We rent out small assembly cells, and their grippers come back after long shifts with many different users. We need a compact two-finger parallel air gripper for small parts.

1. Grip: 12 N a finger at 0.5 MPa, with jaws gripping 20 mm ahead of their mounting pads. The guide must stand 30 N a finger there.
2. Travel: 6 mm in total, with both fingers moving equally about the centre.
3. Parts: up to 0.12 kg, at up to 180 cycles a minute.
4. Supply: air at 0.2 to 0.6 MPa from the cell's 5/2 valve. There is no electrical supply at the wrist.
5. Room: 38 mm wide, 32 mm high and 40 mm long, fingers open and fittings excluded. Mass up to 120 g.
6. Rear mount: our wrist plates have a 9 mm centring bore, 1.2 mm deep, and three M3 screws at 120° on a 21.5 mm circle.
7. Side mount: our brackets use two M3 screws 10 mm apart with a 3 mm dowel midway. They must fit both sides and the underside. Screws slightly too long must not reach the air space.
8. Jaws: ours have a 3 H7 locating hole, 2 mm deep, and an M3 screw 4.8 mm further out. The locating holes stand 16 mm apart open and 10 mm closed.
9. Air fittings: two M3 gasket fittings, both on the top.
10. Surroundings: dry indoor cells with light dust, 0 to 60 °C.
11. Repeatability: 0.02 mm at the jaws.
12. Depot care: drive and guide must take fresh grease without dismantling. Worn seals must be replaceable with hex keys, a puller and a small press.
13. Volume: 2,000 a year, from a precision turning, milling and grinding shop. Assembly is by hand at one bench, and moulds with moving side cores are out.

**Design reasoning**

## What the long jaws ask for

Two fingers at 12 N over 3 mm each need only 72 mJ a stroke. The hard load is the couple. The grip acts 20 mm ahead of the pads, and the drive pushes each finger from behind, 29.3 mm from the grip. That is 0.35 N m at 12 N and 0.88 N m at 30 N, on a finger about 12 mm long.

A 0.12 kg part weighs 1.2 N. Two fingers at 12 N hold 2.4 N at a friction of 0.1, so the payload follows from the grip.

## Getting a straight grip from air in 40 mm

| Choice | Sized at the limits | Result |
|---|---|---|
| Piston and wedge | A 17° wedge needs 9.8 mm of stroke. A 4 mm piston then needs a 13.8 mm chamber against the vane's 7.5, and the wedge at least 9.8 mm of room against the cam's 2.9, so the gripper grows from 35 to 48 mm | Too long; a 45° wedge is shorter, but its side thrust equals the grip |
| Vane with pinion and racks | 3 mm in 120° needs a pitch radius of 1.4 mm, less than the 5 mm shaft's own; a 5 mm radius asks 24 N × 5 = 120 N mm | Pinion too thin, or more torque than the vane gives |
| Vane with a flat cam | 120° of swing for 3 mm a finger | Chosen |
| Plain slides | 0.35 N m over 12.3 mm is 29 N at each end; at a friction of 0.15 they drag 8.6 N | Most of the grip again, and they wear loose |
| Crossed rollers | Rolling contact, and play can be adjusted out | Chosen |

The order from the rear is body, vane chamber, cam, guide, pads. The shaft lies on the gripper's centre line, so one cam with two opposite tracks keeps the fingers equal.

## Torque, from the air to the jaws

The chamber is 17 mm across and 7.5 mm long, with a 7.5 mm hub. The vane displaces (8.5² − 3.75²)/2 × 7.5 = 218 mm³ a radian, which gives 109 N mm at 0.5 MPa and 131 at 0.6. I estimate 31 N mm of seal friction, which leaves 78.

Each track rises 3.16 mm in 120°, or 1.51 mm a radian. Of this, 0.16 mm takes up the play of roller and track, so the jaws still get their full 3 mm. Two fingers at 12 N need 24 × 1.51 = 36 N mm without losses, and an estimated 57 with friction. That predicts about 16 N a finger. The pressure angle is 11° open and 17° closed.

At 0.6 MPa without losses, a cam roller sees 131/2/1.51 = 43 N along the travel, or 43/cos 17° = 45 N square to the track. Its 1.94 mm journal is loaded 1.55 mm from the pin's collar, so it bends at 45 × 1.55/0.72 = 97 MPa. The collar's sharp corner raises that about 2.7 times, to 262 MPa, or 131 MPa either side of the mean. Quenched and tempered C45 yields at 490 MPa and bears about 300 MPa either way in fatigue, so the pin holds.

The shaft runs in a 5 × 8 × 2.5 bearing in front and a 3 × 6 × 2.5 behind. Each has 0.08 mm of end float, so the vane's lips centre it between the end walls.

## Keeping the two air sides apart

Nitrile moulded over the steel blade carries a narrow lip against bore and end walls. An acetal stopper fills the rest of the circle and stops the vane at both ends. A frame-shaped seal round its waist closes against bore, end walls and the bare hub. Two 2 mm dowels run through the stopper into adaptor and body, and also clock the body.

The body closes the chamber with a spigot 2.2 mm long. It reaches past the bore's 0.6 mm lead-in, so neither the vane's seal nor the stopper's rests on the taper. The spigot's 0.7 mm land is a press fit of 0.02 mm, because a gap there would join the two sides through the joint ring's groove. Air pushes the body off with 0.6 × 227 = 136 N, or 45 N for each of three M2.5 bolts.

Each port leads through a 0.5 mm orifice to the chamber's rear wall. The orifices limit the vane's energy at its stops to an estimated 4 mJ.

## Twenty loose rollers, no play

Each finger runs between two rails on two rows of five 2 mm rollers, crossed in turn. At 30 N the couple puts at least 0.88 N m/9.5 mm = 92 N on the rows' ends, so fingers and rails are hardened and ground. The lower rail lies against a fixed wall. Two set screws, level with the rollers, push the upper one inward. End plates with pointed tabs keep the rollers in.

## Pieces for 2,000 a year

| Piece | Material | Process and what it asks |
|---|---|---|
| Adaptor, body | aluminium 6061-T6 | turned, milled, anodised; adaptor's joint face and chamber in one chucking, body's flange and spigot likewise |
| Guide holder | stainless 303 | milled from back and front; undercut corners |
| Rails, fingers | stainless 420 | milled, hardened, ground; reliefs at the groove roots |
| End plates | stainless 304 | stamped; 8,000 a year, flat |
| Drive pins | steel C45 | turned, hardened, ground, nickel plated |
| Pin rollers | stainless 420 | turned, reamed, hardened, ground |
| Cam | 16MnCr5 | turned, tracks milled in one set-up, broached, case hardened |
| Vane shaft | stainless 303 | turned, blade milled, ground, hub polished |
| Vane seal, stopper seal | nitrile | moulded, without side cores |
| Stopper | acetal | injection moulded; groove runs along the pull |
| Rear back-up ring | stainless 304 | laser cut |
| Clamp washer | stainless 303 | turned, one face ground |

Bearings, O-rings, guide rollers, dowels, screws and the check valve for the closing port's tube are bought. The cell's tubes end at the two fittings on top, and nothing electrical is inside.

## One bench, front and rear

1. Fit the front O-ring, front bearing and stopper pins to the adaptor.
2. Push in the greased vane, then the stopper with its seal, both in full view.
3. Press on the body with its bearing and rings, bolt it, and plug its two grease holes.
4. From the front, clamp the cam on the shaft with an M2 bolt and washer, then set the guide holder on its dowel.
5. Stack rails, rollers and fingers in a nest, and set them in as one.
6. Tighten the lower rail, set the preload, tighten the upper rail.

A plugged hole in the top leads grease behind the cam, and the guide is reached from outside. Without holes of their own, the air sides would get fresh grease only when the chamber is opened. So two 0.8 mm holes lead in from the body's rear face, each plugged with an M2.5 set screw. Each opens 6.3 × sin 10° = 1.1 mm beside the middle of the lip at one end of its swing. Half the lip and half the hole leave 1.1 − 0.3 − 0.4 = 0.4 mm, so the lip never crosses it. The vane's rubber stands 0.3 mm off the walls there, which leaves the grease a way along the lip.

The vane is greased with the gripper off its wrist plate: the hole on the closing port's side with the fingers open, the other with them closed. Before a plug comes out, the air is shut off and both tubes are vented, the closing port's at the check valve's hand vent, because trapped air could shoot the plug out. The plugs go back with fresh thread-locking compound, which also seals them. For new seals, the guide and cam come off first. The body is then drawn off by its three rear M3 threads.

## Check against the brief

- **Grip, 12 N:** to be tested; about 16 N calculated.
- **30 N on the guide:** to be tested. The pin holds by calculation.
- **Travel, 6 mm:** met; 16 to 10 mm between the pins.
- **Payload, 0.12 kg:** to be tested with the grip at 0.5 MPa; missed at 0.2.
- **180 cycles a minute:** to be tested; the vane averages 240° × 3 = 720°/s.
- **0.2 to 0.6 MPa:** missed at 0.2 for the heaviest parts, otherwise to be tested. At 0.2 the vane gives 44 N mm and the seals take an estimated 23 and about 3 more under pressure, so the grip is weak there: (44 − 26)/57 × 12 = 3.8 N a finger, which holds 0.8 N at a friction of 0.1, against a full part's 1.2. The check valve named below takes an estimated 0.02 MPa more, which leaves the vane 39 N mm and a finger (39 − 26)/57 × 12 = 2.7 N. Before release, the jaws need rubber faces with a friction of at least 2.4/5.4 = 0.44, to hold the same 2.4 N as at 12 N; their give may cost repeatability. The jaws are the rental firm's own, so the rubber and its thickness have to be worked out with the firm.
- **Size:** met; 33.6 mm wide with play, 28 high, 35 long.
- **Mass:** met; under 90 g by calculation.
- **Rear mount, jaws, fittings:** met. The 9 h9 boss is 1 mm high for the 1.2 mm bore, with three M3 threads at 120° on 21.5 mm. The 3 mm pins stand 1.7 mm proud for the 2 mm holes, with M3 threads 4.8 mm further out. Both M3 ports are on the top.
- **Side mount:** met for the holes; both sides and the underside have two M3 threads 10 mm apart and a 3 H7 hole midway, all blind and 0.7 mm ahead of the chamber. Side brackets must end behind the rails, at most 6.6 mm ahead of the screws' centres, because open fingers stand up to 0.3 mm past the sides. Whether the firm's brackets do is still to be asked.
- **0 to 60 °C:** to be tested for seal friction.
- **Dust:** to be tested. The guide has no wipers, which is its weak spot in rental use; if dust reaches the rollers, wipers have to be added to the end plates.
- **Repeatability:** to be tested.
- **Greasing:** met for cam and guide. To be tested for the vane: its two holes let grease in beside the lip without dismantling, but how far it spreads along the lip is unproven.
- **Seal change:** to be tested; the pressed body may need up to 1 kN by estimate. The vane's seal is bonded, so it is replaced together with its shaft.
- **Tooling:** met; no mould has side cores.
- **Volume, 2,000 a year:** not shown; the machine and bench hours for each gripper have to be worked out.

Three more weak points remain. Only air pressure holds the grip, so a part drops if the air fails. Each gripper therefore ships with a pilot-operated check valve for the closing port's tube, to trap the air. Its pilot line branches off the opening port's tube, and it has a hand vent; how long the grip then lasts has to be tested. The jaw threads go right through the fingers, so an overlong jaw screw can jam against the holder; this stays open until the threads are made blind. Fingers ground together must stay a pair.

The model still lacks the jaws' rubber faces and the check valve.

design.py (build123d, millimetres) builds the pieces and their assembly, and ends with product, the parts list, where each made piece names the folder of its shop programs. Its other words: bodies: what moves as one, the first standing still; joins: how the copies of a body hold; joints: a tree, each at 0 in the pose drawn; stops: copies that meet at the end of a range; followers: pushed along until they touch; order: each copy with the way it comes from, and how far; show: about six seconds of the product at work; stands: false if it is held, hung or bolted down; mounted: what a wall, door or bench holds; along: threaded on before the wire is fixed; pushed: stays until it is moved on; in_place: wound, tied or threaded where it sits; yearly: how many are made in a year; spec: the ratings, loads, sizes and flows of such a product; drives: what moves each axis; tools: tool points with their payload.

FILE: design.py
"""Vane-driven two-finger parallel air gripper, size 10: 6 mm stroke, 12 N a finger at 0.5 MPa.

Pieces are drawn with Z along the shaft toward the fingers, X along the finger travel and Y toward the ports.
"""

import math

from build123d import *


# Threads and drills
PITCH = {1.6: 0.35, 2: 0.4, 2.5: 0.45, 3: 0.5}  # ISO metric coarse
CAP_HEADS = {2: (3.8, 1.5), 2.5: (4.5, 2)}  # ISO 4762 head and key
TAP_RUN_OUT = 2  # pitches of plain hole under a thread
DRILL_POINT = 0.3  # height of a 118 degree point, in diameters
MOUTH = 0.15  # chamfer on tapped and reamed holes
EDGE = 0.2
LEAD_IN = 0.3
PILOT_PLAY = 0.04

# Stroke
OPEN_WIDTH, CLOSED_WIDTH = 16, 10
SWING = 120
GRIP_REACH = 20  # from the pads to the rated grip point
TRAVEL = (OPEN_WIDTH - CLOSED_WIDTH) / 2
VANE_ANGLE = 270 - SWING / 2  # fingers open

# Body
BODY_D, BODY_LENGTH = 26, 7.3
BOSS_D, BOSS_HEIGHT = 9, 1  # centring boss 9 h9
BOLT_CIRCLE = 21.5
BOLT_ANGLES = (90, 210, 330)
BOLT_THREAD, BOLT_LENGTH, BOLT_HOLE, BOLT_THREAD_DEPTH = 2.5, 10, 2.7, 6.2
BOLT_POCKET_WIDTH, BOLT_POCKET_DEPTH = 5, 2.7
MOUNT_THREAD, MOUNT_ANGLES = 3, (30, 150, 270)  # M3 on the bolt circle
MOUNT_DEPTH, MOUNT_HOLE_DEPTH = 6, 6.8  # blind, so that no screw reaches the housing's joint
PORT_ANGLES, PORT_Z = (65, 115), 3.5  # opening port, closing port
PORT_THREAD, PORT_DEPTH = 3, 3.5  # M3 x 0.5 for gasket fittings
SPOT_FACE_D, SPOT_FACE_DEPTH = 5.7, 0.4
ORIFICE_D, INLET_D, INLET_R = 0.5, 1.2, 6  # the orifice holds the vane to 4 mJ at its stops
VANE_GREASE_D, VANE_GREASE_R, VANE_GREASE_ANGLES = 0.8, 6.3, (200, 340)  # each hole opens between the resting lip and the stopper

# Chamber: bored in the adaptor and closed by the body's spigot, which reaches past the lead-in; only the flange is clamped
CHAMBER_D, CHAMBER_LENGTH = 17, 7.5
CHAMBER_MOUTH, CHAMBER_LEAD = 0.3, 0.6  # wider than every seal that goes in
SPIGOT_LENGTH, SPIGOT_PRESS = 2.2, 0.02  # its land is a light press fit with a square edge, so that no air passes behind the lip
JOINT_RING_BORE, JOINT_RING_CORD = 15.5, 0.8
GLAND_D, GLAND_LENGTH, GLAND_LAND = 15.7, 1.05, 0.7
CHAMBER_DEPTH = SPIGOT_LENGTH + CHAMBER_LENGTH

# Bearings and shaft seals
FRONT_BORE, FRONT_BEARING_D = 5, 8  # MR85ZZ
REAR_BORE, REAR_BEARING_D = 3, 6  # MR63ZZ
BEARING_WIDTH, RING_WALL, SHIELD_GAP, SHIELD_STEP = 2.5, 0.35, 0.05, 0.2
SEAT_PRESS, JOURNAL_PLAY = 0.01, 0.006  # seats N6, journals g5: both inner rings slide on by hand
END_FLOAT = 0.08  # at each bearing, so that the lips centre the vane between the end walls
BEARING_RELIEF_D, BEARING_RELIEF_DEPTH = 5, 0.4
FRONT_LAND_D, FRONT_RING_BORE, FRONT_GLAND_D = 5.7, 5.6, 7.45  # the front O-ring lies in a closed groove, which keeps its thrust off the bearing
REAR_LAND_D, REAR_RING_BORE = 4.25, 4.2  # the rear O-ring lies in the bearing's seat
SHAFT_RING_CORD, SHAFT_GLAND = 1, 1.2
BACKUP_THICKNESS, BACKUP_BORE_PLAY, BACKUP_SEAT_PLAY = 0.3, 0.3, 0.1
END_WALL, END_WALL_BORE, END_WALL_EDGE = 0.5, 6, 0.1  # between the chamber and the front O-ring
SEAT_DEPTH = BEARING_WIDTH + BACKUP_THICKNESS + SHAFT_GLAND

# Adaptor
BLOCK_D, BLOCK_WIDTH, BLOCK_HEIGHT = 35.5, 33, 28
NECK_LENGTH, BLOCK_LENGTH, NECK_BLEND = 7.8, 7.7, 0.8
SIDE_THREAD, SIDE_DOWEL_D, SIDE_PITCH, SIDE_Z = 3, 3, 10, 11.9  # two M3 threads and a dowel hole 3 H7; a side bracket ends behind the rails
SIDE_ANGLES, SIDE_DEPTH, SIDE_DOWEL_DEPTH = (0, 180, 270), 6, 6.5
PLUG_X, PLUG_Z = 7, 13.6
PLUG_DEPTH, GREASE_DEPTH = 4, 7.5  # the hole runs on as a channel in the cam room's floor, to behind the tracks
PILOT_D, PILOT_HEIGHT = 25.4, 1
CAM_ROOM_D = 23.6
DOWEL_D, DOWEL_LENGTH, DOWEL_DEPTH = 2, 5, 3.2  # ISO 2338
DOWEL_FIT_D, DOWEL_FIT_DEPTH, DOWEL_SLIP_D, DOWEL_SLIP_DEPTH = 2, 3.8, 2.03, 2.5  # H7 on the dowel's m6; the two blind holes shut it in
HOLDER_DOWEL = (8.8, -12)
ADAPTOR_LENGTH = NECK_LENGTH + BLOCK_LENGTH
CAM_ROOM_FLOOR = CHAMBER_DEPTH + END_WALL + SEAT_DEPTH

# Guide holder and rails
HOLDER_LENGTH = 8
BEVEL_WIDTH, BEVEL_ANGLE = 1.9, 30  # the angle of a stock chamfer mill
RAIL_SPAN, RAIL_WIDTH, RAIL_HEIGHT = 21.2, 5.7, 5
PRELOAD_GAP = 0.25
FLOOR_RELIEF_DEPTH = 0.3
UNDERCUT_HEIGHT, UNDERCUT_DEPTH = 0.5, 0.3
RECESS_DEPTH = 1.6
OPENING_LENGTH, OPENING_WIDTH = 21, 6
RAIL_SCREW_X, RAIL_SCREW_Y = 12.7, 8.2
RAIL_THREAD, RAIL_SCREW_LENGTH, RAIL_HOLE, RAIL_THREAD_DEPTH = 2, 10, 2.3, 4.8  # through the holder into the adaptor
COUNTERBORE_D, COUNTERBORE_DEPTH = 4.1, 2.1
SET_THREAD, SET_LENGTH, SET_KEY, SET_SOCKET = 2.5, 3, 1.3, 1.2  # ISO 4026
PRELOAD_X = 8.4
RAIL_SCREWS = [(x, y) for y in (-RAIL_SCREW_Y, RAIL_SCREW_Y) for x in (RAIL_SCREW_X, -RAIL_SCREW_X)]
SEAT_Z = HOLDER_LENGTH - RAIL_HEIGHT
RAIL_Y = (RAIL_SPAN - RAIL_WIDTH) / 2
LOWER_WALL, UPPER_WALL = -RAIL_SPAN / 2, RAIL_SPAN / 2 + PRELOAD_GAP

# Crossed rollers
ROLLER_D, ROLLER_LENGTH, ROLLER_EDGE, ROLLER_COUNT = 2, 1.9, 0.1, 5  # all twenty from one 0.001 class
RACE_Y, RACE_Z = 4.75, 2  # from the shaft and from the rail seat
RACE_RELIEF_WIDTH, RACE_RELIEF_DEPTH = 0.5, 1.75
RACE_DEPTH = ROLLER_D / math.sqrt(2)

# Fingers
FINGER_LENGTH, FINGER_WIDTH, FINGER_HEEL = 12.3, 9.2, 4.1  # the heel lies inboard of the pin
PAD_WIDTH, PAD_HEIGHT, PAD_EDGE = 6.2, 1.5, 0.3
JAW_THREAD, JAW_THREAD_X = 3, 4.8  # a jaw takes one M3 screw and the pin
PLATE_THICKNESS, PLATE_HOLE, PLATE_CORNER = 0.5, 1.8, 0.3
TAB_PLAY = 0.2
PLATE_THREAD, PLATE_THREAD_DEPTH, PLATE_SCREW_PITCH, PLATE_SCREW_Z = 1.6, 2.6, 5, 3.4
PLATE_SCREW_LENGTH, PLATE_SCREW_HEAD = 2.5, 2.4  # JIS B 1111 No. 0 countersunk
CROSS_SPAN, CROSS_WING, CROSS_DEPTH = 1.6, 0.35, 0.8
PIN_D, PIN_PLAY, PIN_PROUD = 3, 0.02, 1.7  # for a hole 3 H7 in the jaw
PIN_PRESS, PIN_SEAT_LENGTH = 0.01, 6.2
PIN_COLLAR_D, PIN_COLLAR_LENGTH, PIN_JOURNAL_D = 3.8, 1.3, 1.94
PIN_ROLLER_D, PIN_ROLLER_BORE, PIN_ROLLER_PLAY = 4, 2, 0.1  # it lies between the pin's collar and the cam room's floor
PLATE_HOLES = [(side * PLATE_SCREW_PITCH / 2, PLATE_SCREW_Z) for side in (-1, 1)]
FINGER_HEIGHT = RAIL_HEIGHT + PAD_HEIGHT
FINGER_MIDDLE = FINGER_LENGTH / 2 - FINGER_HEEL
ROLLER_PITCH = (FINGER_LENGTH + ROLLER_D) / (ROLLER_COUNT + 1)  # a row has 2.3 of free length, and needs half the finger's travel

# Vane
HUB_D, HUB_LENGTH, HUB_GAP = 7.5, 5.8, 0.05  # bare steel, where the stopper's seal runs
BLADE_R, BLADE_THICKNESS, BLADE_LENGTH, BLADE_ROOT = 7.5, 1.4, 5.5, 1.6
JACKET_THICKNESS, JACKET_GAP = 3, 0.3
LIP_WIDTH, LIP_ROUND, SQUEEZE = 0.6, 0.25, 0.1
BEAD_BORE, BEAD_D = 6.5, 7.3  # the ring at each end of the hub; it stays under the hub's steel
TANG_WIDTH, CLAMP_GAP = 3.4, 0.15  # two flats drive the cam, which is clamped on their steps
TANG_ANGLE = -SWING  # the flats face the tracks' inner ends
JOINT_THREAD, JOINT_BOLT_LENGTH, JOINT_THREAD_DEPTH = 2, 10, 9.2
JOINT_HOLE, JOINT_HOLE_DEPTH = 2.1, 5  # the thread starts below the flats, and the bolt stretches over this length
JOINT_HEAD, JOINT_KEY, JOINT_SOCKET = 4.5, 1.3, 0.75  # ISO 10642
WASHER_D, WASHER_THICKNESS = 5.4, 1.3

# Stopper
STOPPER_BORE, STOPPER_D, STOPPER_LENGTH, DRAFT = 8.6, 16.8, 7.35, 0.5
STOPPER_FILLET, GROOVE_FILLET = 0.3, 0.15
WINDOW_D, WINDOW_ANGLE = 13.4, 50  # air passes from each inlet through a window and along the hub
RIB_WIDTH, RIB_R = 3.1, 3.9
STOP_PIN_R, STOP_PIN_ANGLES, STOP_PIN_HOLE = 6.1, (15, 165), 2.1  # two dowels pass through the stopper and clock the body
STOP_PIN_LENGTH, STOP_PIN_DEPTH, STOP_PIN_FIT_DEPTH, STOP_PIN_SLIP_DEPTH = 14, 2.7, 3.2, 4.4
FRAME_BAR, FRAME_THICKNESS, FRAME_GROOVE, FRAME_SQUEEZE = 1.2, 1, 1.3, 0.15
FRAME_CROWN, FRAME_CORNER = 0.4, 0.45

# Cam
CAM_D, CAM_THICKNESS, CAM_PLAY, CAM_BORE_PLAY = 23, 2.5, 0.2, 0.02
TRACK_WIDTH, TRACK_OVERRUN = 4.1, 4
# A roller's play in its track and on its pin: each track rises that much further at both ends, so that the stroke is whole
LOST_MOTION = (TRACK_WIDTH - PIN_ROLLER_D + PIN_ROLLER_BORE - PIN_JOURNAL_D) / 2

# Stations along the shaft, from the rear face
ADAPTOR_Z = BODY_LENGTH
CHAMBER_Z = BODY_LENGTH + SPIGOT_LENGTH
VANE_Z = CHAMBER_Z + CHAMBER_LENGTH / 2
FLOOR_Z = ADAPTOR_Z + CAM_ROOM_FLOOR
CAM_Z = FLOOR_Z + CAM_PLAY
WASHER_Z = CAM_Z + CAM_THICKNESS
HOLDER_Z = ADAPTOR_Z + ADAPTOR_LENGTH
RAIL_Z = HOLDER_Z + SEAT_Z

# From the vane's middle
REAR_BEARING_Z = CHAMBER_LENGTH / 2 + SHAFT_GLAND + BACKUP_THICKNESS
FRONT_BEARING_Z = REAR_BEARING_Z + END_WALL
TANG_Z = CAM_Z - VANE_Z
SHAFT_END, SHAFT_TAIL = WASHER_Z - VANE_Z - CLAMP_GAP, -REAR_BEARING_Z - BEARING_WIDTH

# From the finger's back
PIN_TIP, PIN_TAIL = FINGER_HEIGHT + PIN_PROUD, CAM_Z - RAIL_Z
PIN_ROLLER_LENGTH = RAIL_Z - PIN_COLLAR_LENGTH - FLOOR_Z - 2 * PIN_ROLLER_PLAY


def polar(radius, angle):
    return radius * math.cos(math.radians(angle)), radius * math.sin(math.radians(angle))


def radial(angle, radius, z, across=0):
    """A place on the outside, with its Z pointing away from the shaft."""
    return Rot(0, 0, angle) * Location((radius, across, z), (0, 90, 0))


def section(points):
    """Half of a round piece's section, from (radius, z) corners."""
    with BuildSketch(Plane.XZ) as sketch:
        with BuildLine():
            Polyline(*points, close=True)
        make_face()
    return sketch.sketch


def turned(points):
    with BuildPart() as solid:
        revolve(section(points), Axis.Z)
    return solid.part


def tap_drill(thread, depth):
    """Diameter and full depth of the hole under a thread."""
    return thread - PITCH[thread], depth + TAP_RUN_OUT * PITCH[thread]


def drilled(diameter, depth, mouth=0.0):
    """The room of a blind hole below z = 0, with the drill's point."""
    r = diameter / 2
    rim = [(r + mouth, 0), (r, -mouth)] if mouth else [(r, 0)]
    return turned([(0, 0), *rim, (r, -depth), (0, -depth - DRILL_POINT * diameter)])


def tapped(thread, depth):
    """The room of a blind tapped hole below z = 0."""
    r, (core, deep) = thread / 2, tap_drill(thread, depth)
    return turned([(0, 0), (r + MOUTH, 0), (r, -MOUTH), (r, -depth), (core / 2, -depth), (core / 2, -deep), (0, -deep - DRILL_POINT * core)])


def flat_ring(bore, diameter, thickness):
    with BuildPart() as ring:
        with BuildSketch():
            Circle(diameter / 2)
            Circle(bore / 2, mode=Mode.SUBTRACT)
        extrude(amount=thickness)
    return ring.part


def race(y):
    """The square way of one roller row, with a relief at the root of each V."""
    with BuildSketch(Plane.YZ) as sketch:
        with Locations((y, RACE_Z)):
            Rectangle(ROLLER_D, ROLLER_D, rotation=45)
            Rectangle(2 * RACE_RELIEF_DEPTH, RACE_RELIEF_WIDTH)
    return sketch.sketch


def track_point(turn):
    """The middle of the right pin's track, where the pin lies once the cam has turned so far: a constant-rise spiral."""
    return polar(OPEN_WIDTH / 2 + LOST_MOTION - (TRAVEL + 2 * LOST_MOTION) * turn / SWING, -turn)


def stop_pins():
    return [polar(STOP_PIN_R, a) for a in STOP_PIN_ANGLES]


def vane_grease_holes():
    return [polar(VANE_GREASE_R, a) for a in VANE_GREASE_ANGLES]


def body_profile():
    """Outside and inside of the body as (radius, z), each from the rear to the spigot's end."""
    r, spigot = BODY_D / 2, (CHAMBER_D + SPIGOT_PRESS) / 2
    seat, floor = (REAR_BEARING_D - SEAT_PRESS) / 2, CHAMBER_Z - SEAT_DEPTH
    outside = [(BOSS_D / 2 - EDGE, -BOSS_HEIGHT), (BOSS_D / 2, EDGE - BOSS_HEIGHT), (BOSS_D / 2, 0), (r - LEAD_IN, 0), (r, LEAD_IN),
               (r, BODY_LENGTH - MOUTH), (r - MOUTH, BODY_LENGTH), (spigot, BODY_LENGTH), (spigot, CHAMBER_Z)]
    inside = [(BEARING_RELIEF_D / 2, floor - BEARING_RELIEF_DEPTH), (BEARING_RELIEF_D / 2, floor), (seat, floor), (seat, CHAMBER_Z - LEAD_IN),
              (seat + END_WALL_EDGE, CHAMBER_Z)]
    return outside, inside


def port_places():
    """The middle of each port's spot face."""
    return [radial(a, BODY_D / 2 - SPOT_FACE_DEPTH, PORT_Z) for a in PORT_ANGLES]


def make_body():
    outside, inside = body_profile()
    with BuildPart() as body:
        revolve(section([(0, -BOSS_HEIGHT), *outside, *inside[::-1], (0, inside[0][1])]), Axis.Z)
        with Locations((0, 0, CHAMBER_Z - GLAND_LAND - GLAND_LENGTH)):
            add(flat_ring(GLAND_D, BODY_D, GLAND_LENGTH), mode=Mode.SUBTRACT)
        # Bolt pockets, open to the rim
        with BuildSketch():
            with PolarLocations(BOLT_CIRCLE / 2 + BOLT_POCKET_WIDTH / 2, len(BOLT_ANGLES), BOLT_ANGLES[0]):
                SlotCenterToCenter(BOLT_POCKET_WIDTH, BOLT_POCKET_WIDTH)
        extrude(amount=BOLT_POCKET_DEPTH, mode=Mode.SUBTRACT)
        with PolarLocations(BOLT_CIRCLE / 2, len(BOLT_ANGLES), BOLT_ANGLES[0]):
            Hole(BOLT_HOLE / 2)
        with Locations([Location((*polar(BOLT_CIRCLE / 2, a), 0), (180, 0, 0)) for a in MOUNT_ANGLES]):
            CounterSinkHole(MOUNT_THREAD / 2, MOUNT_THREAD / 2 + MOUTH, MOUNT_DEPTH, 90)
            Hole((MOUNT_THREAD - PITCH[MOUNT_THREAD]) / 2, MOUNT_HOLE_DEPTH)
        with Locations([(*place, CHAMBER_Z) for place in stop_pins()]):
            add(drilled(DOWEL_SLIP_D, STOP_PIN_SLIP_DEPTH, MOUTH), mode=Mode.SUBTRACT)
        # Ports, each with an orifice to its inlet in the chamber's end wall
        with Locations(port_places()):
            Cylinder(SPOT_FACE_D / 2, 2 * SPOT_FACE_DEPTH, align=(Align.CENTER, Align.CENTER, Align.MIN), mode=Mode.SUBTRACT)
            add(tapped(PORT_THREAD, PORT_DEPTH), mode=Mode.SUBTRACT)
            add(drilled(ORIFICE_D, BODY_D / 2 - SPOT_FACE_DEPTH - INLET_R), mode=Mode.SUBTRACT)
        with Locations([(*polar(INLET_R, a), CHAMBER_Z) for a in PORT_ANGLES]):
            add(drilled(INLET_D, CHAMBER_Z - PORT_Z + ORIFICE_D), mode=Mode.SUBTRACT)
        # Greasing holes into both air sides, plugged at the rear
        with Locations([Location((*place, 0), (180, 0, 0)) for place in vane_grease_holes()]):
            add(tapped(SET_THREAD, PLUG_DEPTH), mode=Mode.SUBTRACT)
        with Locations([(*place, CHAMBER_Z) for place in vane_grease_holes()]):
            add(drilled(VANE_GREASE_D, CHAMBER_Z - PLUG_DEPTH), mode=Mode.SUBTRACT)
    return body.part


def adaptor_profile():
    """The adaptor's outside, its chamber, and its seats with the cam room, as (radius, z), each from the rear forward."""
    neck, r, pilot, end = BODY_D / 2, BLOCK_D / 2, (PILOT_D - PILOT_PLAY) / 2, ADAPTOR_LENGTH + PILOT_HEIGHT
    bore, gland, seat = END_WALL_BORE / 2, FRONT_GLAND_D / 2, (FRONT_BEARING_D - SEAT_PRESS) / 2
    wall, ledge, shoulder = CHAMBER_DEPTH + END_WALL, CHAMBER_DEPTH + END_WALL + SHAFT_GLAND, CAM_ROOM_FLOOR - BEARING_WIDTH
    outside = [(neck - MOUTH, 0), (neck, MOUTH), (neck, NECK_LENGTH), (r - EDGE, NECK_LENGTH), (r, NECK_LENGTH + EDGE),
               (r, ADAPTOR_LENGTH - MOUTH), (r - MOUTH, ADAPTOR_LENGTH), (pilot, ADAPTOR_LENGTH), (pilot, end - LEAD_IN), (pilot - LEAD_IN, end)]
    chamber = [(CHAMBER_D / 2 + CHAMBER_MOUTH, 0), (CHAMBER_D / 2, CHAMBER_LEAD), (CHAMBER_D / 2, CHAMBER_DEPTH),
               (bore + END_WALL_EDGE, CHAMBER_DEPTH), (bore, CHAMBER_DEPTH + LEAD_IN), (bore, wall)]
    seats = [(gland, wall), (gland, ledge), (bore, ledge), (bore, shoulder - END_WALL_EDGE), (bore + END_WALL_EDGE, shoulder), (seat, shoulder),
             (seat, CAM_ROOM_FLOOR - LEAD_IN), (seat + MOUTH, CAM_ROOM_FLOOR), (CAM_ROOM_D / 2, CAM_ROOM_FLOOR), (CAM_ROOM_D / 2, end)]
    return outside, chamber, seats


def side_places(across):
    """One hole of the mounting pattern on each of the three flats."""
    return [radial(a, (BLOCK_HEIGHT if a % 180 else BLOCK_WIDTH) / 2, SIDE_Z, across) for a in SIDE_ANGLES]


def make_adaptor():
    outside, chamber, seats = adaptor_profile()
    with BuildPart() as adaptor:
        revolve(section([*outside, *seats[::-1], *chamber[::-1]]), Axis.Z)
        shoulder = adaptor.edges().filter_by(GeomType.CIRCLE).filter_by_position(Axis.Z, NECK_LENGTH - EDGE / 2, NECK_LENGTH + EDGE / 2)
        fillet(shoulder.sort_by(SortBy.RADIUS)[0], NECK_BLEND)
        Box(BLOCK_WIDTH, BLOCK_HEIGHT, 3 * ADAPTOR_LENGTH, mode=Mode.INTERSECT)
        # From the rear: body bolts and the stopper's pins
        with Locations([Location((*polar(BOLT_CIRCLE / 2, a), 0), (180, 0, 0)) for a in BOLT_ANGLES]):
            add(tapped(BOLT_THREAD, BOLT_THREAD_DEPTH), mode=Mode.SUBTRACT)
        with Locations([Location((*place, CHAMBER_DEPTH), (180, 0, 0)) for place in stop_pins()]):
            add(drilled(DOWEL_FIT_D, STOP_PIN_FIT_DEPTH, MOUTH), mode=Mode.SUBTRACT)
        # From the front: rail screws and dowel
        with Locations((0, 0, ADAPTOR_LENGTH)):
            with Locations(RAIL_SCREWS):
                add(tapped(RAIL_THREAD, RAIL_THREAD_DEPTH), mode=Mode.SUBTRACT)
            with Locations(HOLDER_DOWEL):
                add(drilled(DOWEL_FIT_D, DOWEL_FIT_DEPTH, MOUTH), mode=Mode.SUBTRACT)
        # Mounting pattern on three flats, greasing hole on the fourth
        with Locations(side_places(SIDE_PITCH / 2) + side_places(-SIDE_PITCH / 2)):
            add(tapped(SIDE_THREAD, SIDE_DEPTH), mode=Mode.SUBTRACT)
        with Locations(side_places(0)):
            add(drilled(SIDE_DOWEL_D, SIDE_DOWEL_DEPTH, LEAD_IN), mode=Mode.SUBTRACT)
        with Locations(radial(90, BLOCK_HEIGHT / 2, PLUG_Z, -PLUG_X)):
            add(tapped(SET_THREAD, PLUG_DEPTH) + drilled(SET_THREAD - PITCH[SET_THREAD], GREASE_DEPTH), mode=Mode.SUBTRACT)
    return adaptor.part


def block_outline():
    with BuildSketch() as sketch:
        Circle(BLOCK_D / 2)
        Rectangle(BLOCK_WIDTH, BLOCK_HEIGHT, mode=Mode.INTERSECT)
    return sketch.sketch


def make_guide_holder():
    with BuildPart() as holder:
        extrude(block_outline(), HOLDER_LENGTH)
        with BuildSketch():
            Circle(PILOT_D / 2)
        extrude(amount=RECESS_DEPTH, mode=Mode.SUBTRACT)
        chamfer(holder.edges().group_by(Axis.Z)[0], MOUTH)
        bevelled = holder.edges().filter_by(Axis.X).group_by(Axis.Z)[-1]
        chamfer(bevelled, BEVEL_WIDTH, angle=BEVEL_ANGLE, reference=holder.faces().sort_by(Axis.Z)[-1])
        # Channel: the lower wall is the rails' datum
        with BuildSketch(Plane.XY.offset(SEAT_Z)):
            with Locations((0, LOWER_WALL)):
                Rectangle(BLOCK_D, UPPER_WALL - LOWER_WALL, align=(Align.CENTER, Align.MIN))
        extrude(amount=RAIL_HEIGHT, mode=Mode.SUBTRACT)
        with BuildSketch(Plane.XY.offset(SEAT_Z)):
            Rectangle(BLOCK_D, RAIL_SPAN - 2 * RAIL_WIDTH)
        extrude(amount=-FLOOR_RELIEF_DEPTH, mode=Mode.SUBTRACT)
        with BuildSketch(Plane.XY.offset(SEAT_Z)):
            with Locations((0, LOWER_WALL), (0, UPPER_WALL)):
                Rectangle(BLOCK_D, 2 * UNDERCUT_DEPTH)
        extrude(amount=UNDERCUT_HEIGHT, mode=Mode.SUBTRACT)
        with BuildSketch():
            SlotOverall(OPENING_LENGTH, OPENING_WIDTH)
            with Locations(RAIL_SCREWS):
                Circle(RAIL_HOLE / 2)
        extrude(amount=SEAT_Z, mode=Mode.SUBTRACT)
        with Locations(Location((*HOLDER_DOWEL, 0), (180, 0, 0))):
            add(drilled(DOWEL_SLIP_D, DOWEL_SLIP_DEPTH, MOUTH), mode=Mode.SUBTRACT)
        with Locations([radial(90, BLOCK_HEIGHT / 2, SEAT_Z + RACE_Z, x) for x in (PRELOAD_X, -PRELOAD_X)]):
            CounterSinkHole(SET_THREAD / 2, SET_THREAD / 2 + MOUTH, RAIL_WIDTH, 90)
    return holder.part


def make_rail():
    with BuildPart() as rail:
        Box(BLOCK_WIDTH, RAIL_WIDTH, RAIL_HEIGHT, align=(Align.CENTER, Align.CENTER, Align.MIN))
        # The heel leads the rail into the holder's channel
        chamfer(rail.edges().filter_by(Axis.X).group_by(Axis.Z)[0].sort_by(Axis.Y)[-1], LEAD_IN)
        extrude(race(RACE_Y - RAIL_Y), BLOCK_WIDTH, both=True, mode=Mode.SUBTRACT)
        with Locations([(x, RAIL_SCREW_Y - RAIL_Y, RAIL_HEIGHT) for x in (RAIL_SCREW_X, -RAIL_SCREW_X)]):
            CounterBoreHole(RAIL_HOLE / 2, COUNTERBORE_D / 2, COUNTERBORE_DEPTH)
            CounterSinkHole(COUNTERBORE_D / 2, COUNTERBORE_D / 2 + MOUTH, LEAD_IN, 90)
    return rail.part


def finger_ends():
    """The two end faces of a finger, each with its Z pointing out and its Y up."""
    return [Location(Plane((FINGER_MIDDLE + s * FINGER_LENGTH / 2, 0, 0), x_dir=(0, s, 0), z_dir=(s, 0, 0))) for s in (-1, 1)]


def make_finger():
    with BuildPart() as finger:
        with BuildSketch():
            with Locations((FINGER_MIDDLE, 0)):
                Rectangle(FINGER_LENGTH, FINGER_WIDTH)
        extrude(amount=RAIL_HEIGHT)
        with BuildSketch(Plane.XY.offset(RAIL_HEIGHT)):
            with Locations((FINGER_MIDDLE, 0)):
                Rectangle(FINGER_LENGTH, PAD_WIDTH)
        extrude(amount=PAD_HEIGHT)
        chamfer(finger.edges().group_by(Axis.Z)[-1], PAD_EDGE)
        for y in (RACE_Y, -RACE_Y):
            extrude(race(y), FINGER_LENGTH, both=True, mode=Mode.SUBTRACT)
        with Locations(Rot(180, 0, 0)):
            CounterSinkHole(PIN_D / 2, PIN_D / 2 + MOUTH, counter_sink_angle=90)
        with Locations((JAW_THREAD_X, 0, FINGER_HEIGHT)):
            CounterSinkHole(JAW_THREAD / 2, JAW_THREAD / 2 + MOUTH, counter_sink_angle=90)
        with Locations(finger_ends()):
            with Locations(PLATE_HOLES):
                add(tapped(PLATE_THREAD, PLATE_THREAD_DEPTH), mode=Mode.SUBTRACT)
    return finger.part


def plate_outline():
    """An end plate's corners, with a pointed tab for each rail's groove."""
    side, tip = FINGER_WIDTH / 2, RACE_Y + RACE_DEPTH - TAB_PLAY * math.sqrt(2)
    right = [(side, 0), (side, RACE_Z - tip + side), (tip, RACE_Z), (side, RACE_Z + tip - side), (side, RAIL_HEIGHT)]
    return right + [(-x, y) for x, y in right[::-1]]


def make_end_plate():
    with BuildPart() as plate:
        with BuildSketch() as sketch:
            Polygon(*plate_outline(), align=None)
            fillet(sketch.vertices(), PLATE_CORNER)
        extrude(amount=PLATE_THICKNESS)
        with Locations([(*at, PLATE_THICKNESS) for at in PLATE_HOLES]):
            CounterSinkHole(PLATE_HOLE / 2, PLATE_SCREW_HEAD / 2, counter_sink_angle=90)
    return plate.part


def pin_profile(stock=0.0):
    """The drive pin as (radius, z) from the jaw end to the roller's journal; its collar stops the press."""
    tip, seat, collar, journal = (PIN_D - PIN_PLAY) / 2, (PIN_D + PIN_PRESS) / 2 + stock, PIN_COLLAR_D / 2, PIN_JOURNAL_D / 2
    return [(tip - LEAD_IN, PIN_TIP), (tip + stock, PIN_TIP - LEAD_IN - stock), (tip + stock, PIN_SEAT_LENGTH + LEAD_IN), (seat, PIN_SEAT_LENGTH), (seat, 0),
            (collar, 0), (collar, -PIN_COLLAR_LENGTH), (journal + stock, -PIN_COLLAR_LENGTH), (journal + stock, PIN_TAIL + LEAD_IN + stock), (journal - LEAD_IN, PIN_TAIL)]


def make_drive_pin():
    with BuildPart() as pin:
        revolve(section([(0, PIN_TIP), *pin_profile(), (0, PIN_TAIL)]), Axis.Z)
    return pin.part


def make_pin_roller():
    with BuildPart() as roller:
        add(flat_ring(PIN_ROLLER_BORE, PIN_ROLLER_D, PIN_ROLLER_LENGTH))
        chamfer(roller.edges().filter_by(GeomType.CIRCLE).sort_by(SortBy.RADIUS)[-2:], LEAD_IN)
    return roller.part


def cam_bore():
    """The cam's hole, with the two flats that drive it."""
    with BuildSketch() as sketch:
        Circle((FRONT_BORE + CAM_BORE_PLAY) / 2)
        Rectangle(TANG_WIDTH + CAM_BORE_PLAY, CAM_D, rotation=TANG_ANGLE, mode=Mode.INTERSECT)
    return sketch.sketch


def track_centre(steps=6):
    """Points along one track, from past the open end to past the closed end."""
    return [track_point(-TRACK_OVERRUN + (SWING + 2 * TRACK_OVERRUN) * k / steps) for k in range(steps + 1)]


def make_cam():
    with BuildLine() as spiral:
        Spline(*track_centre(12))
    with BuildPart() as cam:
        with BuildSketch():
            Circle(CAM_D / 2)
            add(cam_bore(), mode=Mode.SUBTRACT)
            for turn in (0, 180):
                SlotArc(spiral.edge(), TRACK_WIDTH, rotation=turn, mode=Mode.SUBTRACT)
        extrude(amount=CAM_THICKNESS)
    return cam.part


def shaft_profile(side, stock=0.0):
    """The front (1) or rear (-1) half of the shaft as (radius, z), from the hub out to the end of the journal."""
    hub, neck = HUB_LENGTH / 2, FRONT_LAND_D / 2
    if side > 0:
        land, bore, shoulder, end = neck, FRONT_BORE, FRONT_BEARING_Z - END_FLOAT, SHAFT_END
        necks = [(land + stock, hub)]
    else:
        land, bore, shoulder, end = REAR_LAND_D / 2, REAR_BORE, REAR_BEARING_Z - END_FLOAT, -SHAFT_TAIL
        necks = [(neck, hub), (neck, CHAMBER_LENGTH / 2 - HUB_GAP), (land + stock, CHAMBER_LENGTH / 2 - HUB_GAP)]
    journal = (bore - JOURNAL_PLAY) / 2
    corners = [(HUB_D / 2, BLADE_LENGTH / 2), (BEAD_D / 2, hub), *necks, (land + stock, shoulder - LEAD_IN - 2 * stock), (land - MOUTH, shoulder),
               (journal + stock, shoulder), (journal + stock, end - LEAD_IN - stock), (journal - LEAD_IN, end)]
    return [(r, side * z) for r, z in corners]


def blade(root=BLADE_ROOT):
    """The section through hub and blade."""
    with BuildSketch() as sketch:
        Circle(HUB_D / 2)
        Rectangle(BLADE_R, BLADE_THICKNESS, align=(Align.MIN, Align.CENTER))
        fillet(sketch.vertices().filter_by_position(Axis.X, 0, HUB_D / 2), root)
    return sketch.sketch


def joint_hole():
    """The room of the joint bolt in the shaft's front end."""
    return Pos(0, 0, SHAFT_END) * (tapped(JOINT_THREAD, JOINT_THREAD_DEPTH) + drilled(JOINT_HOLE, JOINT_HOLE_DEPTH))


def make_vane_shaft():
    front, rear = (shaft_profile(side) for side in (1, -1))
    flat = TANG_WIDTH / 2
    with BuildPart() as shaft:
        revolve(section([(0, SHAFT_TAIL), *rear[::-1], *front, (0, SHAFT_END)]), Axis.Z)
        extrude(blade(), BLADE_LENGTH / 2, both=True)
        with BuildSketch(Plane.XZ.rotated((0, 0, TANG_ANGLE - VANE_ANGLE))):
            Polygon((flat, TANG_Z), (FRONT_BORE, TANG_Z), (FRONT_BORE, SHAFT_END), (flat - LEAD_IN, SHAFT_END), (flat, SHAFT_END - LEAD_IN), align=None)
            mirror(about=Plane.YZ)
        extrude(amount=FRONT_BORE, both=True, mode=Mode.SUBTRACT)
        add(joint_hole(), mode=Mode.SUBTRACT)
    return shaft.part


def make_vane_seal():
    reach, half = CHAMBER_D / 2 + SQUEEZE, CHAMBER_LENGTH / 2 + SQUEEZE
    with BuildPart() as seal:
        with BuildSketch():
            Rectangle(CHAMBER_D / 2 - JACKET_GAP, JACKET_THICKNESS, align=(Align.MIN, Align.CENTER))
        extrude(amount=CHAMBER_LENGTH / 2 - JACKET_GAP, both=True)
        # The lip runs round the blade and closes in a narrow bead at each end of the hub
        with BuildSketch():
            Circle(BEAD_D / 2)
            with Locations((reach / 2, 0)):
                SlotOverall(reach, LIP_WIDTH)
        extrude(amount=half, both=True)
        ends = seal.edges().group_by(Axis.Z)
        fillet(ends[0] + ends[-1], LIP_ROUND)
        with Locations((0, 0, half), Location((0, 0, -half), (180, 0, 0))):
            CounterSinkHole(FRONT_LAND_D / 2, BEAD_BORE / 2, half, 90)
        add(make_vane_shaft(), mode=Mode.SUBTRACT)
    return seal.part


def frame_window():
    """Inner and outer radius, and length, of the stopper's waist inside its seal."""
    depth = FRAME_BAR - FRAME_SQUEEZE
    return HUB_D / 2 + depth, CHAMBER_D / 2 - depth, CHAMBER_LENGTH - 2 * depth


def waist_groove():
    """The seal's way round the stopper."""
    inner, outer, waist = frame_window()
    with BuildPart() as groove:
        with Locations((0, (inner + outer) / 2, STOPPER_LENGTH / 2)):
            Box(FRAME_GROOVE, outer - inner + 2 * FRAME_BAR, waist + 2 * FRAME_BAR)
            Box(FRAME_GROOVE, outer - inner, waist, mode=Mode.SUBTRACT)
        fillet([edge for side in groove.faces().filter_by(Axis.X) for edge in side.inner_wires()[0].edges()], GROOVE_FILLET)
    return groove.part


def wedge(apex, middle, spread):
    """A sector that reaches past the chamber, from an apex on Y."""
    rim = [polar(CHAMBER_D, middle + side * spread) for side in (-1, 0, 1)]
    return [(0, apex), *((x, y + apex) for x, y in rim)]


def stopper_room():
    """What is open inside the stopper: the gap round the hub, and the windows over the inlets."""
    with BuildSketch() as sketch:
        Polygon(*wedge(0, 90, WINDOW_ANGLE), align=None)
        Circle(WINDOW_D / 2, mode=Mode.INTERSECT)
        Circle(STOPPER_BORE / 2)
    return sketch.sketch


def make_stopper():
    """A shell with a rib for the seal and a block at each end, less the room that the vane sweeps."""
    with BuildPart() as stopper:
        with BuildSketch() as sketch:
            Circle(STOPPER_D / 2)
            add(stopper_room(), mode=Mode.SUBTRACT)
            Polygon(*wedge(JACKET_THICKNESS / 2 / math.sin(math.radians(SWING / 2)), 270, SWING / 2), align=None, mode=Mode.SUBTRACT)
            with Locations((0, RIB_R)):
                Rectangle(RIB_WIDTH, frame_window()[1] - RIB_R, align=(Align.CENTER, Align.MIN))
            fillet(sketch.vertices(), STOPPER_FILLET)
        extrude(amount=STOPPER_LENGTH)
        draft(stopper.faces().filter_by(Axis.Z, reverse=True), Plane.XY, DRAFT)
        with Locations(stop_pins()):
            Hole(STOP_PIN_HOLE / 2)
        add(waist_groove(), mode=Mode.SUBTRACT)
    return stopper.part


def make_stopper_seal():
    """A frame of D section: its flat foot keeps it from rolling."""
    inner, outer, waist = frame_window()
    with BuildPart() as frame:
        with BuildSketch():
            RectangleRounded(outer - inner + 2 * FRAME_BAR, waist + 2 * FRAME_BAR, FRAME_CORNER)
        extrude(amount=FRAME_THICKNESS / 2, both=True)
        sides = frame.edges().group_by(Axis.Z)
        fillet(sides[0] + sides[-1], FRAME_CROWN)
        Box(outer - inner, waist, FRAME_THICKNESS, mode=Mode.SUBTRACT)
    return frame.part


def backup_sizes(land, seat):
    """Bore, diameter and thickness of a back-up ring."""
    return land + BACKUP_BORE_PLAY, seat - BACKUP_SEAT_PLAY, BACKUP_THICKNESS


def make_rear_backup_ring():
    return flat_ring(*backup_sizes(REAR_LAND_D, REAR_BEARING_D))


def make_clamp_washer():
    with BuildPart() as washer:
        Cylinder(WASHER_D / 2, WASHER_THICKNESS, align=(Align.CENTER, Align.CENTER, Align.MIN))
        with Locations((0, 0, WASHER_THICKNESS)):
            CounterSinkHole(JOINT_HOLE / 2, JOINT_HEAD / 2, counter_sink_angle=90)
    return washer.part


# Bought parts


def make_cap_screw(thread, length):
    """ISO 4762."""
    head, key = CAP_HEADS[thread]
    with BuildPart() as screw:
        Cylinder(head / 2, thread, align=(Align.CENTER, Align.CENTER, Align.MIN))
        Cylinder(thread / 2, length, align=(Align.CENTER, Align.CENTER, Align.MAX))
        rims = screw.edges().filter_by(GeomType.CIRCLE).sort_by(Axis.Z)
        chamfer([rims[0], rims[-1]], thread / 10)
        with BuildSketch(Plane.XY.offset(thread)):
            RegularPolygon(key / 2, 6, major_radius=False)
        extrude(amount=-0.55 * thread, mode=Mode.SUBTRACT)
    return screw.part


def make_set_screw():
    """ISO 4026."""
    with BuildPart() as screw:
        Cylinder(SET_THREAD / 2, SET_LENGTH, align=(Align.CENTER, Align.CENTER, Align.MAX))
        chamfer(screw.edges().sort_by(Axis.Z)[0], LEAD_IN)
        with BuildSketch():
            RegularPolygon(SET_KEY / 2, 6, major_radius=False)
        extrude(amount=-SET_SOCKET, mode=Mode.SUBTRACT)
    return screw.part


def countersunk_section(thread, head, length):
    r = thread / 2
    return section([(0, 0), (head / 2, 0), (r, r - head / 2), (r, EDGE - length), (r - EDGE, -length), (0, -length)])


def make_joint_bolt():
    """ISO 10642."""
    with BuildPart() as screw:
        revolve(countersunk_section(JOINT_THREAD, JOINT_HEAD, JOINT_BOLT_LENGTH), Axis.Z)
        with BuildSketch():
            RegularPolygon(JOINT_KEY / 2, 6, major_radius=False)
        extrude(amount=-JOINT_SOCKET, mode=Mode.SUBTRACT)
    return screw.part


def make_plate_screw():
    with BuildPart() as screw:
        revolve(countersunk_section(PLATE_THREAD, PLATE_SCREW_HEAD, PLATE_SCREW_LENGTH), Axis.Z)
        for plane in (Plane.XZ, Plane.YZ):
            with BuildSketch(plane):
                Polygon((-CROSS_SPAN / 2, 0), (-CROSS_WING, -CROSS_DEPTH), (CROSS_WING, -CROSS_DEPTH), (CROSS_SPAN / 2, 0), align=None)
            extrude(amount=CROSS_WING / 2, both=True, mode=Mode.SUBTRACT)
    return screw.part


def make_cylinder(diameter, length, edge):
    """Dowels and rollers."""
    with BuildPart() as part:
        Cylinder(diameter / 2, length, align=(Align.CENTER, Align.CENTER, Align.MIN))
        chamfer(part.edges().filter_by(GeomType.CIRCLE), edge)
    return part.part


def make_inner_ring(bore):
    return flat_ring(bore, bore + 2 * RING_WALL, BEARING_WIDTH)


def make_outer_ring(bore, diameter):
    """The bearing's outer ring with its balls and recessed shields."""
    inner, outer = bore / 2 + RING_WALL + SHIELD_GAP, diameter / 2 - RING_WALL
    lower = [(inner, SHIELD_STEP), (outer, SHIELD_STEP), (outer, 0), (diameter / 2, 0)]
    return turned(lower + [(r, BEARING_WIDTH - z) for r, z in lower[::-1]])


def make_o_ring(bore, cord):
    with BuildPart() as ring:
        Torus((bore + cord) / 2, cord / 2)
    return ring.part


# The gripper lies on its bottom flat, ports up, fingers toward -y.
AXIS_HEIGHT = BLOCK_HEIGHT / 2
FRAME = Location((0, 0, AXIS_HEIGHT), (90, 0, 0))


def at(x=0, y=0, z=0, turn=0):
    return FRAME * Location((x, y, z), (0, 0, turn))


def point(x=0, y=0, z=0):
    return list(at(x, y, z).position)

if __name__ == "__main__":
    flip = Rot(180, 0, 0)
    vane = at(z=VANE_Z, turn=VANE_ANGLE)
    front, rear = at(z=VANE_Z + FRONT_BEARING_Z), at(z=VANE_Z - REAR_BEARING_Z) * flip
    backup, gland = Pos(0, 0, -BACKUP_THICKNESS), Pos(0, 0, -BACKUP_THICKNESS - SHAFT_GLAND / 2)
    fingers = [at(z=RAIL_Z, turn=turn) * Pos(OPEN_WIDTH / 2, 0, 0) for turn in (0, 180)]
    plates = [finger * end for finger in fingers for end in finger_ends()]
    rows = [finger * Location((FINGER_MIDDLE + (k - (ROLLER_COUNT - 1) / 2) * ROLLER_PITCH, y, RACE_Z), (45 + 90 * k, 0, 0)) * Pos(0, 0, -ROLLER_LENGTH / 2)
            for finger in fingers for y in (RACE_Y, -RACE_Y) for k in range(ROLLER_COUNT)]
    stop_pin_z = ADAPTOR_Z + CHAMBER_DEPTH + STOP_PIN_DEPTH - STOP_PIN_LENGTH
    rail_screws = [at(x, y, RAIL_Z + RAIL_HEIGHT - COUNTERBORE_DEPTH) for x, y in RAIL_SCREWS]

    rail, finger, plate, pin, pin_roller = make_rail(), make_finger(), make_end_plate(), make_drive_pin(), make_pin_roller()
    body_bolt, rail_screw = make_cap_screw(BOLT_THREAD, BOLT_LENGTH), make_cap_screw(RAIL_THREAD, RAIL_SCREW_LENGTH)
    set_screw, plate_screw = make_set_screw(), make_plate_screw()
    stop_pin, roller = make_cylinder(DOWEL_D, STOP_PIN_LENGTH, EDGE), make_cylinder(ROLLER_D, ROLLER_LENGTH, ROLLER_EDGE)

    assembly = Compound(children=[
        at(z=ADAPTOR_Z) * make_adaptor(),  # Adaptor-1
        at() * make_body(),  # Body-1
        at(z=HOLDER_Z) * make_guide_holder(),  # Guide holder-1
        *[at(z=RAIL_Z, turn=turn) * Pos(0, RAIL_Y, 0) * rail for turn in (180, 0)],  # Rail
        *[place * finger for place in fingers],  # Finger
        *[place * plate for place in plates],  # End plate
        *[place * pin for place in fingers],  # Drive pin
        *[place * Pos(0, 0, FLOOR_Z + PIN_ROLLER_PLAY - RAIL_Z) * pin_roller for place in fingers],  # Pin roller
        at(z=CAM_Z) * make_cam(),  # Cam-1
        vane * make_vane_shaft(),  # Vane shaft-1
        vane * make_vane_seal(),  # Vane seal-1
        at(z=VANE_Z - STOPPER_LENGTH / 2) * make_stopper(),  # Stopper-1
        at(0, (HUB_D + CHAMBER_D) / 4, VANE_Z, 90) * Rot(90, 0, 0) * make_stopper_seal(),  # Stopper seal-1
        *[at(*place, stop_pin_z) * stop_pin for place in stop_pins()],  # Stopper pin
        front * make_outer_ring(FRONT_BORE, FRONT_BEARING_D),  # Front bearing outer ring-1
        front * make_inner_ring(FRONT_BORE),  # Front bearing inner ring-1
        front * gland * make_o_ring(FRONT_RING_BORE, SHAFT_RING_CORD),  # Front shaft O-ring-1
        rear * make_outer_ring(REAR_BORE, REAR_BEARING_D),  # Rear bearing outer ring-1
        rear * make_inner_ring(REAR_BORE),  # Rear bearing inner ring-1
        rear * backup * make_rear_backup_ring(),  # Rear backup ring-1
        rear * gland * make_o_ring(REAR_RING_BORE, SHAFT_RING_CORD),  # Rear shaft O-ring-1
        at(z=CHAMBER_Z - GLAND_LAND - GLAND_LENGTH / 2) * make_o_ring(JOINT_RING_BORE, JOINT_RING_CORD),  # Joint O-ring-1
        *[place * roller for place in rows],  # Guide roller
        at(*HOLDER_DOWEL, HOLDER_Z - DOWEL_DEPTH) * make_cylinder(DOWEL_D, DOWEL_LENGTH, EDGE),  # Dowel-1
        *[at(*polar(BOLT_CIRCLE / 2, a), BOLT_POCKET_DEPTH) * flip * body_bolt for a in BOLT_ANGLES],  # Body bolt
        *[place * rail_screw for place in rail_screws],  # Rail screw
        *[FRAME * radial(90, RAIL_SPAN / 2 + SET_LENGTH, RAIL_Z + RACE_Z, x) * set_screw for x in (PRELOAD_X, -PRELOAD_X)],  # Preload screw
        FRAME * radial(90, BLOCK_HEIGHT / 2 - LEAD_IN, ADAPTOR_Z + PLUG_Z, -PLUG_X) * set_screw,  # Grease plug-1
        *[at(*place, LEAD_IN) * flip * set_screw for place in vane_grease_holes()],  # Vane grease plug
        *[place * Pos(*hole, PLATE_THICKNESS) * plate_screw for place in plates for hole in PLATE_HOLES],  # Plate screw
        at(z=WASHER_Z) * make_clamp_washer(),  # Clamp washer-1
        at(z=WASHER_Z + WASHER_THICKNESS) * make_joint_bolt(),  # Joint bolt-1
    ])


def copies(name, first, last):
    return [f"{name}-{n}" for n in range(first, last + 1)]


def finger_body(n):
    return [f"Finger-{n}", f"Drive pin-{n}", *copies("End plate", 2 * n - 1, 2 * n), *copies("Plate screw", 4 * n - 3, 4 * n),
            *copies("Guide roller", 2 * ROLLER_COUNT * (n - 1) + 1, 2 * ROLLER_COUNT * n)]


FRONT, REAR, TOP = [0, -1, 0], [0, 1, 0], [0, 0, 1]
SIDES = {1: ("right", 1), 2: ("left", -1)}
FRONT_BEARING, REAR_BEARING = "ball bearing MR85ZZ 5x8x2.5 C3", "ball bearing MR63ZZ 3x6x2.5 C3"


def bearing_step(end):
    return {"put": [f"{end} bearing outer ring-1", f"{end} bearing inner ring-1"], "from": FRONT, "travel": 8}


def ring_steps(*rings):
    return [{"put": [ring], "from": FRONT, "travel": 8} for ring in rings]


def finger_group(n):
    """A finger with its pin, its roller held on by grease, and both end plates."""
    name, side = SIDES[n]
    steps = [{"put": [f"Finger-{n}"]}, {"put": [f"Drive pin-{n}"], "from": REAR, "travel": 10}]
    for plate, way in ((2 * n - 1, -side), (2 * n, side)):
        steps += [{"put": put, "from": [way, 0, 0], "travel": 5} for put in ([f"End plate-{plate}"], copies("Plate screw", 2 * plate - 1, 2 * plate))]
    return {"group": f"{name} finger", "steps": [*steps, {"put": [f"Pin roller-{n}"], "from": REAR, "travel": 4}]}


def row_step(*rows):
    """Rows of rollers are laid into the open grooves from above, crossed in turn, where they can be seen."""
    return {"put": [roller for row in rows for roller in copies("Guide roller", ROLLER_COUNT * (row - 1) + 1, ROLLER_COUNT * row)], "from": TOP, "travel": 4}


product = {
    "name": "Vane-driven parallel air gripper, size 10",
    "yearly": 2000,
    "pieces": {
        "Adaptor": {"folder": "adaptor", "material": "aluminium 6061-T6", "finish": "anodised aluminium"},
        "Body": {"folder": "body", "material": "aluminium 6061-T6", "finish": "anodised aluminium"},
        "Guide holder": {"folder": "guide_holder", "material": "stainless steel 303", "finish": "stainless steel"},
        "Rail": {"folder": "rail", "material": "stainless steel 420", "finish": "steel"},
        "Finger": {"folder": "finger", "material": "stainless steel 420", "finish": "steel"},
        "End plate": {"folder": "end_plate", "material": "stainless steel 304", "finish": "steel"},
        "Drive pin": {"folder": "drive_pin", "material": "steel C45", "finish": "nickel"},
        "Pin roller": {"folder": "pin_roller", "material": "stainless steel 420", "finish": "steel"},
        "Cam": {"folder": "cam", "material": "case-hardening steel 16MnCr5", "finish": "blackened steel"},
        "Vane shaft": {"folder": "vane_shaft", "material": "stainless steel 303", "finish": "stainless steel"},
        "Vane seal": {"folder": "vane_seal", "material": "rubber NBR", "finish": "black rubber"},  # 60 Shore A
        "Stopper": {"folder": "stopper", "material": "acetal (POM)", "finish": "white plastic"},
        "Stopper seal": {"folder": "stopper_seal", "material": "rubber NBR", "finish": "black rubber"},  # 60 Shore A
        "Rear backup ring": {"folder": "rear_backup_ring", "material": "stainless steel 304", "finish": "stainless steel"},
        "Clamp washer": {"folder": "clamp_washer", "material": "stainless steel 303", "finish": "stainless steel"},
        "Stopper pin": {"bought": "ISO2338 2x14", "finish": "stainless steel"},
        "Front bearing outer ring": {"bought": FRONT_BEARING, "material": "bearing steel 100Cr6", "finish": "steel", "grams": 0.26},
        "Front bearing inner ring": {"bought": FRONT_BEARING, "material": "bearing steel 100Cr6", "finish": "steel", "grams": 0.11},
        "Rear bearing outer ring": {"bought": REAR_BEARING, "material": "bearing steel 100Cr6", "finish": "steel", "grams": 0.2},
        "Rear bearing inner ring": {"bought": REAR_BEARING, "material": "bearing steel 100Cr6", "finish": "steel", "grams": 0.07},
        "Front shaft O-ring": {"bought": "ORING 5.6x1", "material": "rubber NBR"},
        "Rear shaft O-ring": {"bought": "ORING 4.2x1", "material": "rubber NBR"},
        "Joint O-ring": {"bought": "ORING 15.5x0.8", "material": "rubber NBR"},
        "Guide roller": {"bought": "cylindrical roller 2x1.9, hardened and lapped", "material": "stainless steel 420", "finish": "steel", "grams": 0.046},
        "Dowel": {"bought": "ISO2338 2x5"},
        "Body bolt": {"bought": "ISO4762 M2.5x10", "finish": "stainless steel"},
        "Rail screw": {"bought": "ISO4762 M2x10", "finish": "stainless steel"},
        "Preload screw": {"bought": "ISO4026 M2.5x3", "finish": "stainless steel"},
        "Grease plug": {"bought": "ISO4026 M2.5x3", "finish": "stainless steel"},
        "Vane grease plug": {"bought": "ISO4026 M2.5x3", "finish": "stainless steel"},
        "Plate screw": {"bought": "countersunk cross-recessed screw JIS B 1111 No. 0 M1.6x2.5", "material": "stainless steel 304", "finish": "stainless steel", "grams": 0.05,
                        "threads": [{"male": True, "d": PLATE_THREAD, "pitch": PITCH[PLATE_THREAD], "from": [0, 0, -PLATE_THICKNESS], "to": [0, 0, -PLATE_SCREW_LENGTH]}]},
        "Joint bolt": {"bought": "ISO10642 M2x10", "finish": "zinc steel"},
    },
    "bodies": {
        "frame": ["Adaptor-1"],
        "vane": ["Vane shaft-1", "Vane seal-1", "Cam-1", "Clamp washer-1", "Joint bolt-1", "Front bearing inner ring-1", "Rear bearing inner ring-1"],
        **{f"{name} finger": finger_body(n) for n, (name, _) in SIDES.items()},
        **{f"{name} roller": [f"Pin roller-{n}"] for n, (name, _) in SIDES.items()},
    },
    # Every screw is set with thread-locking compound, which no join names
    "joins": [
        ["Vane seal-1", "Vane shaft-1", "overmould"], ["Body-1", "Adaptor-1", "press"],
        ["Front bearing outer ring-1", "Adaptor-1", "press"], ["Rear bearing outer ring-1", "Body-1", "press"],
        ["Drive pin-1", "Finger-1", "press"], ["Drive pin-2", "Finger-2", "press"],
    ],
    "joints": [
        {"name": "vane", "type": "hinge", "on": "frame", "moves": "vane", "at": point(z=VANE_Z), "axis": FRONT, "range": [0, SWING]},
        *({"name": f"{name} finger", "type": "slide", "on": "frame", "moves": f"{name} finger", "at": point(side * OPEN_WIDTH / 2, 0, RAIL_Z + RACE_Z),
           "axis": [-side, 0, 0], "range": [-LOST_MOTION, TRAVEL + LOST_MOTION]} for name, side in SIDES.values()),
        *({"name": f"{name} roller", "type": "hinge", "on": f"{name} finger", "moves": f"{name} roller", "at": point(side * OPEN_WIDTH / 2, 0, HOLDER_Z),
           "axis": FRONT} for name, side in SIDES.values()),
    ],
    "stops": [{"joint": "vane", "at": end, "between": ["Vane seal-1", "Stopper-1"]} for end in (0, SWING)],
    "followers": [{"joint": f"{name} finger", "between": [f"Pin roller-{n}", "Cam-1"], "pushed": True} for n, (name, _) in SIDES.items()],
    # Air, 0.2 to 0.6 MPa from the machine's 5/2 valve, is the only supply: the right port opens the fingers, the left one shuts them.
    # The vane gives 0.044 N m at 0.2 MPa, 0.109 at 0.5 and 0.131 at 0.6. In lithium grease with PTFE (friction 0.2 from rest) the seals take 0.023,
    # and up to 0.008 more under pressure, so it starts at 0.11 MPa. 180 cycles a minute are 720 degrees a second.
    "drives": [{"joint": "vane", "by": ["Adaptor-1", "Vane shaft-1"], "rated": 0.078, "peak": 0.1, "speed": 720}],  # the vane in its chamber is the motor
    "tools": [{"on": "Finger-1", "at": point(OPEN_WIDTH / 2, 0, RAIL_Z + FINGER_HEIGHT), "payload_kg": 0.12}],
    "order": [
        {"put": ["Adaptor-1"]},
        *ring_steps("Front shaft O-ring-1"), bearing_step("Front"),
        {"put": copies("Stopper pin", 1, 2), "from": REAR, "travel": 14},
        {"group": "vane", "steps": [{"put": ["Vane shaft-1"]}, {"put": ["Vane seal-1"], "in_place": "poured"}]},  # pressed and cured onto the shaft
        {"put": ["@vane"], "from": REAR, "travel": 22},
        {"group": "partition", "steps": [{"put": ["Stopper-1"]}, {"put": ["Stopper seal-1"], "along": "Stopper-1"}]},  # stretched over one end into its groove
        {"put": ["@partition"], "from": REAR, "travel": 18},
        {"group": "body", "steps": [{"put": ["Body-1"]}, bearing_step("Rear"), *ring_steps("Rear backup ring-1", "Rear shaft O-ring-1", "Joint O-ring-1")]},
        {"put": ["@body"], "from": REAR, "travel": 8},
        {"put": copies("Body bolt", 1, 3), "from": REAR, "travel": 16},
        {"put": copies("Vane grease plug", 1, 2), "from": REAR, "travel": 6},
        {"put": ["Cam-1"], "from": FRONT, "travel": 6},
        {"group": "joint bolt", "steps": [{"put": ["Joint bolt-1"]}, {"put": ["Clamp washer-1"], "from": REAR, "travel": 11}]},
        {"put": ["@joint bolt"], "from": FRONT, "travel": 11},
        {"put": ["Dowel-1"], "from": FRONT, "travel": 6},
        {"put": ["Guide holder-1"], "from": FRONT, "travel": 6},
        *(finger_group(n) for n in SIDES),
        # The guide is stacked in a nest, on the lower rail's back, and then gripped across both rails
        {"group": "guide", "steps": [
            {"put": ["Rail-1"]},
            row_step(2, 3),
            *({"put": [f"@{name} finger"], "from": TOP, "travel": 6} for name, _ in SIDES.values()),
            row_step(1, 4),
            {"put": ["Rail-2"], "from": TOP, "travel": 6}]},
        {"put": ["@guide"], "from": FRONT, "travel": 12},
        {"put": copies("Rail screw", 1, 2), "from": FRONT, "travel": 14},
        {"put": copies("Preload screw", 1, 2), "from": TOP, "travel": 6},
        {"put": copies("Rail screw", 3, 4), "from": FRONT, "travel": 14},
        {"put": ["Grease plug-1"], "from": TOP, "travel": 6},
    ],
    "show": [{"move": {"vane": turn}, "seconds": seconds} for seconds in (1.8, 0.6, 0.6) for turn in (SWING, 0)],
    "stands": False,
    "mounted": ["Body-1"],
    "spec": {
        "grams": 100,
        "size": [33.4, 35, 28],
        "mates": [["Body-1", "M3"], ["Body-1", "PCD 21.5"], ["Finger-1", "M3"], ["Adaptor-1", "M3"]],
        "work": [{"drive": "vane", "by": "fluid", "out": "right finger", "travel": TRAVEL, "newtons": 24, "rated": 78}],
        # At full pressure a finger grips with up to 30 N, on a jaw that reaches 20 ahead of its pad
        "loads": [{"in": "Adaptor-1", "bar": 6}, {"in": "Body-1", "bar": 6},
                  *({"on": f"Finger-{n}", "newtons": 30, "way": [side, 0, 0], "at": point(side * OPEN_WIDTH / 2, 0, RAIL_Z + FINGER_HEIGHT + GRIP_REACH)} for n, (_, side) in SIDES.items())],
        "flows": [{"of": "air", "bar": 6, "in": point(*polar(BODY_D / 2 - PORT_DEPTH, port), PORT_Z), "out": point(*polar(INLET_R, 270), VANE_Z), "open": {"vane": turn}, "shut": {"vane": SWING - turn}, "bore": ORIFICE_D}
                  for port, turn in zip(PORT_ANGLES, (0, SWING))],
    },
}
